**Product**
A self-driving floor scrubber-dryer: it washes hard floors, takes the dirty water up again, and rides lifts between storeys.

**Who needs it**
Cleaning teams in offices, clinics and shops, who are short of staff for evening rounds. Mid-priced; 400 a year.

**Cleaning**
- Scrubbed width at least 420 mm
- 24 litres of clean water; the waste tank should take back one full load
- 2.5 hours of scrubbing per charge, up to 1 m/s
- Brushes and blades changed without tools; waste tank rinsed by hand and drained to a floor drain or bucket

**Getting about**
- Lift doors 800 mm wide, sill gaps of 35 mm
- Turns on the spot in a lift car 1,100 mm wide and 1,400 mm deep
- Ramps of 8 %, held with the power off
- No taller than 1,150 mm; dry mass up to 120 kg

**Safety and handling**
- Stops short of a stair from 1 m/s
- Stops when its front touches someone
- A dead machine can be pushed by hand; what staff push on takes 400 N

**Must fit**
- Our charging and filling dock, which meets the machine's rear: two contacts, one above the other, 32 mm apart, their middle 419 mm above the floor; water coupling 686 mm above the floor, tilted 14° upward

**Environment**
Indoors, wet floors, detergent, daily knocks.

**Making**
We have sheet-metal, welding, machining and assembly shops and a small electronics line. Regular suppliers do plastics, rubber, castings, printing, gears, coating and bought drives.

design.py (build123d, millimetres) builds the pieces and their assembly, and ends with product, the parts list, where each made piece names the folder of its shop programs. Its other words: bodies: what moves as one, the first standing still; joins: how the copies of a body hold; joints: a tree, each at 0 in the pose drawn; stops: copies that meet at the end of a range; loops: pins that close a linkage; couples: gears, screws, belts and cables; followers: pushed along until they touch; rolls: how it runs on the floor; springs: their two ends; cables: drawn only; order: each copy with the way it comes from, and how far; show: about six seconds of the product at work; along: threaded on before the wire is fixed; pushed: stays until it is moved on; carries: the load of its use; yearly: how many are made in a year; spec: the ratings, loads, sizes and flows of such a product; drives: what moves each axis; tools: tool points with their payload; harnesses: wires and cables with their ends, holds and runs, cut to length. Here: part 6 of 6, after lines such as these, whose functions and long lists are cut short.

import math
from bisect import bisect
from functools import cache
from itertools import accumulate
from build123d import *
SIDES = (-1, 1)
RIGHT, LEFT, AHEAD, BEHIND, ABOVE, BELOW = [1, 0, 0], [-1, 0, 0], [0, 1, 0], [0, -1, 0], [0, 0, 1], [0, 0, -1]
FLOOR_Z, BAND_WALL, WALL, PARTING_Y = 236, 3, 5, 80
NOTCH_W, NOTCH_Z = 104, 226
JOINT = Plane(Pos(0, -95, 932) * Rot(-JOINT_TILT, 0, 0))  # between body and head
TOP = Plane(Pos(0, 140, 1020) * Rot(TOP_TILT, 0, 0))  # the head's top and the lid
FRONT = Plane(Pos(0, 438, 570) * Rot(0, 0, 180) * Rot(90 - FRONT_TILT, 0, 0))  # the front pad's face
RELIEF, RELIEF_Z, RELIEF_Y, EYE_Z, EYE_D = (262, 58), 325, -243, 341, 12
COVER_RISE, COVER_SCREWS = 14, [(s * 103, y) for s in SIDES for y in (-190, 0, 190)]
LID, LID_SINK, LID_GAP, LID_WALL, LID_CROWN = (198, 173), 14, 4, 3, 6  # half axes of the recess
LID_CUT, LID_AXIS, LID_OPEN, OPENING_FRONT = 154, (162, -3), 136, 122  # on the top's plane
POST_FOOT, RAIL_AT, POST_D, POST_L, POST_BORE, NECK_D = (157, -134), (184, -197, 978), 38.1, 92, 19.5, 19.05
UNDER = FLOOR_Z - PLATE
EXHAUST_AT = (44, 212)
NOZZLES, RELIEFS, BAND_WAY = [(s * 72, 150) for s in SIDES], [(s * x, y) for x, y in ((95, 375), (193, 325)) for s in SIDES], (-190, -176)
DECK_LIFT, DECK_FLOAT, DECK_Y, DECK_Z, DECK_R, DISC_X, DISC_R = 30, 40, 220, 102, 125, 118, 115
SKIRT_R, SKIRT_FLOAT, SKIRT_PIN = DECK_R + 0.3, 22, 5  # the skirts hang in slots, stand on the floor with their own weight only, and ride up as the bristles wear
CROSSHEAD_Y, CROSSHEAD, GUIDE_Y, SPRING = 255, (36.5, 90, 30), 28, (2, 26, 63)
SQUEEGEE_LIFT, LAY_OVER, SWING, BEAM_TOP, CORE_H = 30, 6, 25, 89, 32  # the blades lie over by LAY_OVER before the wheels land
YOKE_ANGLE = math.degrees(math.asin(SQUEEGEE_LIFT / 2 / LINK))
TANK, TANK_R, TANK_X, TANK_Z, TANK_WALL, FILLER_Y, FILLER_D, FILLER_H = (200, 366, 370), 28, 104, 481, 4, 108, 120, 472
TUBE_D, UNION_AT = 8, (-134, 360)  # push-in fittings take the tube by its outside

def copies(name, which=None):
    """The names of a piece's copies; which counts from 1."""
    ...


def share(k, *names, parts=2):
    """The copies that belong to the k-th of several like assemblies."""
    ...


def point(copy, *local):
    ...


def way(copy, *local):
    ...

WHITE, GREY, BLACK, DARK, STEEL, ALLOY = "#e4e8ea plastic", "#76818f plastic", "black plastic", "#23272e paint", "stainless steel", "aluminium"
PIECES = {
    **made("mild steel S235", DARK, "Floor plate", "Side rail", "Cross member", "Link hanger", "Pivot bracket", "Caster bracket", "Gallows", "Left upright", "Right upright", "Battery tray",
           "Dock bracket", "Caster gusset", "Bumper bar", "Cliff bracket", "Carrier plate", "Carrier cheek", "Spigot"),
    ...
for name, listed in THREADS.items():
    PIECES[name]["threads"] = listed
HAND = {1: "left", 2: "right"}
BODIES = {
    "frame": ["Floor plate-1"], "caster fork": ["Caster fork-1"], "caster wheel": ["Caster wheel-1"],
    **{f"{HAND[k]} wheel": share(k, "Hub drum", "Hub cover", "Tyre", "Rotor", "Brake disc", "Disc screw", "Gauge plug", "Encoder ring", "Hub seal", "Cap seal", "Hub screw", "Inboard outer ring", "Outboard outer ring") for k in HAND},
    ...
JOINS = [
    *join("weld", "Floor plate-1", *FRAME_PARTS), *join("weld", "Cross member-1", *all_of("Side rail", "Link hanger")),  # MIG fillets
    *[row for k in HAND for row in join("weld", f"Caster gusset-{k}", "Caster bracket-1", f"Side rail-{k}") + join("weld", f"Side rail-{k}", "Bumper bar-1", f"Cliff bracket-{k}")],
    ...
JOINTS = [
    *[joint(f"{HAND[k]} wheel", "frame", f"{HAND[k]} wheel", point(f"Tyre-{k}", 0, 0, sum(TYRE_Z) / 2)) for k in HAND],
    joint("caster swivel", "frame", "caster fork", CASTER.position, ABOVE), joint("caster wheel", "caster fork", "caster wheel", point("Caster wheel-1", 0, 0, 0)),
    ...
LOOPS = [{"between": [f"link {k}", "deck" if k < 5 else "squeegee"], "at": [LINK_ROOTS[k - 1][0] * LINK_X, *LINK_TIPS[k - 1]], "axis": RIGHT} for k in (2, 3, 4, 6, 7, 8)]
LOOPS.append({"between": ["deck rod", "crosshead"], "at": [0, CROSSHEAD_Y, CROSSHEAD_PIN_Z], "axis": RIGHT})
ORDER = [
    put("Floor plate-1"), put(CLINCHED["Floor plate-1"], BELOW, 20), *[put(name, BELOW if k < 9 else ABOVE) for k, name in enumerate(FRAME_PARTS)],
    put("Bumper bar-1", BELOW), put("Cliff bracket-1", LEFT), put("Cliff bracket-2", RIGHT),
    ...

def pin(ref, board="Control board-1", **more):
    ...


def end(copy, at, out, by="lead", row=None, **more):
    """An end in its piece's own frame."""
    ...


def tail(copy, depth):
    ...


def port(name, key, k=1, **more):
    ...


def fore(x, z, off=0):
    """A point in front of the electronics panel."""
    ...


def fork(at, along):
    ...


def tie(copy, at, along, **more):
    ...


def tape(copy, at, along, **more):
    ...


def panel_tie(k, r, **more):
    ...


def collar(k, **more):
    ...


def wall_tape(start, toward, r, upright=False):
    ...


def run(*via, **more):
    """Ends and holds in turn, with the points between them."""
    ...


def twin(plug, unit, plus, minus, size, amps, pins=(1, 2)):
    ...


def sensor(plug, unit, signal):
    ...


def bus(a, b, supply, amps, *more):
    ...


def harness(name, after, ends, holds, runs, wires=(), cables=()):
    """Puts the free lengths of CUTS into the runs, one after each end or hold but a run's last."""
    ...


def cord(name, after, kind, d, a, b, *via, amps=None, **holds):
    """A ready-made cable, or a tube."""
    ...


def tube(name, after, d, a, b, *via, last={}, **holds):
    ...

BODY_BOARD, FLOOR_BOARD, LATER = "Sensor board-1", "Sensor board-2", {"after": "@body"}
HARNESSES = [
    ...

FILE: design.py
    harness("Left body loom", "Dock beacon-1",
            {"a": pin("J4", BODY_BOARD, keyed="numbered"), "b": pin("J5", BODY_BOARD, keyed="numbered"), "c": pin("J6", BODY_BOARD, keyed="numbered"), "d": pin("J11", BODY_BOARD, keyed="numbered"),
             "rear": tail("Sonar-1", 17), "side": tail("Sonar-3", 17), "eye": end("Dock eye-1", (-3, 0, -10), (-1, 0, -0.4)), "reset": tail("Reset button-1", 22)},
            {"y": fork([-125, -172, 605], LEFT), "m": tie("Tie mount-1", point("Tie mount-1", 0, 5.5, 13), way("Tie mount-1", *RIGHT)), "w": wall_tape((-400, -105, 560), RIGHT, 2), "e": wall_tape((-150, -400, 455), AHEAD, 2),
             "low": tape("Body-1", (-NOTCH_W / 2, RELIEF_Y + WALL + 1.6, EYE_Z), RIGHT)},
            [*[run(plug, [x, -160, 635], "y") for plug, x in (("a", -75), ("b", -85), ("c", -95))], run("d", "y"), run("y", "m", [-245, -150, 562], "w", cover="tape"), run("w", [-250, -30, 490], "side"), run("w", [-240, -10, 615], "reset"),
             run("m", [-200, -205, 500], "e", cover="tape"), run("e", [-110, -215, 442], "rear"), run("e", [-112, -230, 420], [-90, -232, 360], "low", "eye")],
            sensor("a", "rear", "SONAR3") + sensor("b", "side", "SONAR4") + sensor("c", "eye", "EYE") + twin("d", "reset", "SWITCH2", "GND", "AWG26", 0.01)),
    harness("Right body loom", "Dock beacon-1",
            {"a": pin("J2", BODY_BOARD, keyed="numbered"), "b": pin("J3", BODY_BOARD, keyed="numbered"), "node": pin("J1", BODY_BOARD), "bus": pin("J14", **LATER), "rear": tail("Sonar-2", 17), "side": tail("Sonar-4", 17),
             "on": pin("J19", **LATER), "key": tail("Key switch-1", 26)},
            {"y": fork([25, -175, 603], RIGHT), "m": tie("Tie mount-2", point("Tie mount-2", 0, 7.2, 13), way("Tie mount-2", *RIGHT)), "w": wall_tape((400, -105, 560), LEFT, 4.2),
             **{f"f{k}": wall_tape((400, y, 560), LEFT, 3.6) for k, y in enumerate((35, 175, 305))}},
            [run("a", [-12, -160, 630], "y"), run("b", [-20, -155, 635], "y"), run("node", [-15, -162, 598], "y"), run("y", "m", [245, -150, 562], "w", cover="tape"), run("w", "f0", "f1", "f2", [190, 362, 560], [120, 365, 560], "bus"),
             run("w", [250, -30, 490], "side"), run("m", [200, -205, 520], [120, -210, 462], "rear"), run("key", [-45, -188, 570], "y"), run("f2", [185, 358, 548], [120, 368, 542], "on")],
            sensor("a", "rear", "SONAR1") + sensor("b", "side", "SONAR2") + [[net, f"on.{k}", f"key.{k}", f"AWG20 {colour}", 2.6] for k, net, colour in ((1, "KEY", "red"), (2, "+24L", "orange"))], bus("bus", "node", "+24B>+24L", 0.1)),
    harness("Pilot lead", "Dock beacon-1", {"a": pin("J8", BODY_BOARD, keyed="numbered"), "b": tail("Pilot lamp-1", 12)}, {}, [run("a", [-35, -182, 572], "b")], twin("a", "b", "+24L", "LAMP1_N", "AWG24", 0.01)),
    harness("Beacon lead", "Dock beacon-1", {"a": pin("J7", BODY_BOARD, keyed="numbered"), "b": tail("Dock beacon-1", 24)}, {}, [run("a", [-85, -165, 690], [-25, -160, 705], "b")], sensor("a", "b", "BEACON")),
    cord("Camera cable 3", "@head", "USB cable", 3.5, port("Camera", "back", 3), port("Computer", "camera 3", **LATER), "rear", "front", fore(45, 850, 5), amps=0.6,
         **{name: tape("Head-1", JOINT.from_local_coords((0, y, -2)), JOINT.y_dir) for name, y in (("rear", 185), ("front", 325))}),
    harness("Stop lead", "@head", {"plug": pin("J10", keyed="yellow housing", **LATER), "stop": tail("Stop button-1", 44)}, {"c": collar(0), "p": panel_tie(4, 2.4, **LATER)},
            [run("stop", [0, 290, 950], "c", [2, 284, 872], fore(-95, 800, 12), "p", fore(-85, 600, 35), "plug", cover="tape")],
            [[net, f"plug.{k}", f"stop.{k}", f"AWG22 {colour}", 0.3] for k, (net, colour) in enumerate((("+24S", "red"), ("STOP", "orange"), ("RETURN", "blue"), ("COIL_N", "black")), 1)]),
    harness("Lid loom", "@lid", {"screen": port("Screen", "usb"), "light": end("Status light-1", (0, 0, -13), BELOW, "JST PH 2", RIGHT), "usb": port("Computer", "screen"), "plug": pin("J11")},
            {"s": tie("Screen-1", point("Screen-1", -50, 58, -31.9), LEFT), "h": tie("Tie mount-3", point("Tie mount-3", 0, -6.5, 13), RIGHT), "c": collar(1),
             "t": tape("Screen-1", point("Screen-1", 0, -45, -25.5), TOP.y_dir), "y": fork([-20, 292, 865], BELOW)},
            [run("screen", "s"), run("light", "t", point("Screen-1", -20, 40, -28), "s"), run("s", [-135, 215, 975], [-150, 255, 925], "h", [-65, 280, 930], [-38, 286, 948], "c", "y", cover="braid"),
             run("y", fore(-40, 835, 20), fore(-55, 790, 20), "usb"), run("y", fore(60, 820, 35), fore(82, 720, 50), fore(82, 610, 48), "plug")],
            twin("plug", "light", "+24S", "LIGHT_N", "AWG24", 0.05), [{"kind": "USB cable", "d": 3.5, "from": "usb", "to": "screen", "amps": 1.2}]),
    harness("Cover loom", "Sonar-8", {"a": pin("J16", after="@front", keyed="numbered"), "b": pin("J17", after="@front", keyed="numbered"), "c": port("Computer", "speaker", after="@front"),
                                      "left": tail("Sonar-8", 17), "right": tail("Sonar-7", 17), "speaker": end("Speaker-1", (18, 0, 19), RIGHT)},
            {"t": tape("Front cover-1", FRONT.from_local_coords((55, -15, COVER_RISE - LID_WALL - 2.4)), FRONT.y_dir), "y": fork(fore(-35, 600, 70), AHEAD)},
            [run("left", [-52, 438, 490], "t"), run("right", [0, 432, 480], [-48, 440, 510], "t"), run("speaker", [-42, 438, 525], "t"), run("t", [-72, 408, 575], "y", cover="tape"), run("y", "a"), run("y", "b"), run("y", "c")],
            sensor("a", "left", "SONAR1") + sensor("b", "right", "SONAR2") + twin("c", "speaker", "SPEAKER+", "SPEAKER-", "AWG26", 0.6)),
    tube("Pump feed", "@tanks", 8, ("Strainer-1", (0, 0, 80), ABOVE), ("Pump-1", (0, -48, 56), ABOVE)),
    tube("Valve feed", "Pump-1", 8, ("Pump-1", (32, -48, 20), RIGHT), ("Water valve-1", (-26, 17, 20), LEFT)),
    *[tube(f"Nozzle tube {k}", "Pump-1", 4, ("Water valve-1", (s * 6, -10, 38), ABOVE), (f"Nozzle-{k}", (0, 0, 18), ABOVE), [s * 39, 150, 335], [s * 72, 150, 290], [*NOZZLES[k - 1], FLOOR_Z]) for k, s in zip(HAND, SIDES)],
    tube("Inlet tube", "@tanks", TUBE_D, ("Refill inlet-1", (0, -28, 24), BEHIND), ("Refill union-1", (0, 0, -24), BELOW), [-130, -108, 600], [-132, -118, 420]),
    # These two come down with the body, and are pushed home through the left door.
    tube("Refill tube", "Dock beacon-1", TUBE_D, ("Refill port-1", (0, 0, -38), BELOW), ("Refill union-1", (0, -28, 18), BEHIND), [-45, -128, 660], [-170, -132, 600], [-222, -134, 480], last=LATER),
    tube("Spill tube", "@head", TUBE_D, ("Spill fitting-1", (0, 0, -24), BELOW), ("Spill fitting-2", (0, 0, -24), BELOW), [-70, 335, 812], [-170, 325, 770], "high", "low", last=LATER,
         **{name: wall_tape((-400, y, z), RIGHT, TUBE_D / 2 + 0.2, True) for name, y, z in (("high", 275, 660), ("low", 262, 480))}),
]

product = {
    "name": "Autonomous floor scrubber-dryer", "yearly": 400,
    "pieces": PIECES, "bodies": BODIES, "joins": JOINS, "joints": JOINTS, "loops": LOOPS, "order": ORDER, "harnesses": HARNESSES,

    "stops": [{"joint": "squeegee swing", "at": s * SWING, "between": ["Yoke-1", f"Swing buffer-{k}"]} for k, s in zip(HAND, SIDES)]
    + [{"joint": f"{HAND[k]} brake release", "at": 360, "between": share(k, "Release knob", "Release pin")} for k in HAND]
    + [{"joint": f"{HAND[k]} skirt", "at": at, "between": [f"Skirt strip-{k}", f"Skirt screw-{4 * k}"]} for k in HAND for at in (0, SKIRT_FLOAT)]
    + [{"joint": "deck float", "at": 0, "between": ["Crosshead-1", "Guide screw-1"]}, {"joint": "deck float", "at": DECK_FLOAT, "between": ["Crosshead-1", "Deck plate-1"]},
       {"joint": "lid", "at": 0, "between": ["Lid-1", "Head-1"]}, {"joint": "lid", "at": LID_OPEN, "between": ["Lid-1", "Head-1"]}],
    "couples": [{"follows": "carrier pivot", "drive": "squeegee lift", "ratio": -2 * YOKE_ANGLE / SQUEEGEE_LIFT, "between": ["Carrier plate-1", "Actuator rod-2"], "cable": True}],  # once the blade is down the rope goes slack
    "followers": [{"joint": "deck float", "between": ["Crosshead-1", "Guide screw-1"], "toward": -1}, {"joint": "latch loop", "between": ["Latch loop-1", "Latch keeper-1"], "pushed": True}],
    "springs": [{"copy": name, "from": ["deck", point(name, 0, 0, 0)], "to": ["crosshead", point(name, 0, 0, SPRING[2])]} for name in copies("Deck spring")],
    "cables": [{"d": 3, "finish": STEEL, "through": [["squeegee rod", point("Rope fork-1", 0, 0, -30), BELOW], ["squeegee", point("Rope stop-1", 0, 0, -10), BELOW]]},  # lift rope, swaged at both ends; only drawn
               {"d": 3, "finish": STEEL, "through": [["frame", point("Rope stop-2", 0, 0, -10), way("Rope stop-2", *ABOVE)],
                                                     ["lid", point("Tether eye-1", -22, 0, 3), RIGHT]]},  # lid tether, 510 long, taut before the lid meets its stop; its slack is left out
               {"d": 38, "finish": "black rubber", "through": [["squeegee", point("Hose cuff-1", 0, 0, 14), way("Hose cuff-1", 0, 0, 1)], ["frame", [85, -158, 275], [0.7, 0.25, 1]],
                                                                 ["frame", point("Hose cuff-2", 0, 0, 14), way("Hose cuff-2", *BELOW)]]}],  # stretch suction hose, screwed into its cuffs; only drawn
    "drives": [*[{"joint": f"{HAND[k]} wheel", "by": share(k, "Stator", "Rotor"), "rated": 15, "peak": 23, "speed": 575, "brake": True} for k in HAND],
               *[{"joint": f"{HAND[k]} brush", "by": share(k, "Gearmotor", "Gearmotor shaft"), "rated": 6, "peak": 12, "speed": 1200} for k in HAND],
               *[{"joint": name, "by": share(k, "Actuator case", "Actuator rod"), "rated": 500, "peak": 750, "speed": 10, "brake": True} for k, name in ((1, "deck lift"), (2, "squeegee lift"))]],
    "rolls": {"along": AHEAD, "wheels": [["left wheel", "Tyre-1"], ["right wheel", "Tyre-2"], ["caster wheel", "Caster wheel-1"]]},
    "carries": [{"on": ["Clean tank-1", "Waste tank-1"], "newtons": 410}],  # both full
    "tools": [{"on": "Clean tank-1", "at": point("Clean tank-1", 0, 0, TANK[2] / 2), "payload_kg": 24}],
    "show": [{"move": {"deck lift": DECK_LIFT, "squeegee lift": SQUEEGEE_LIFT}, "seconds": 1},
             {"move": {"roll": 300, "left brush": -1080, "right brush": 1080, "squeegee swing": 18}, "seconds": 1.2, "steady": True},
             {"move": {"roll": 600, "left brush": -2160, "right brush": 2160, "squeegee swing": -18}, "seconds": 1.2, "steady": True},
             {"move": {"roll": 750, "left brush": -2880, "right brush": 2880, "squeegee swing": 0}, "seconds": 0.8},
             {"move": {"deck lift": 0, "squeegee lift": 0}, "seconds": 0.8}, {"move": {"lid": 85}, "seconds": 1.2}],
    # The watts are the sum of the ratings; scrubbing on the level draws about 590, which the pack gives for 2.6 hours.
    "spec": {"grams": 90000, "volts": 25.6, "watts": 1000, "run_hours": 2.5, "size": [None, None, 1035],
             "loads": [{"on": "Handle rail-1", "newtons": 400, "way": AHEAD, "at": [0, *RAIL_AT[1:]]}],
             "flows": [{"of": "air", "bar": 0.1, "in": point("Hose cuff-2", 0, 0, 8), "out": [*EXHAUST_AT, UNDER], "bore": 25},
                       {"of": "water", "bar": 0.04, "in": point("Drain outlet-1", 0, 0, 0), "out": point("Drain cock-1", 0, 31, 0), "open": {"drain cock": 90}, "shut": {"drain cock": 0}, "bore": 24}]},
}
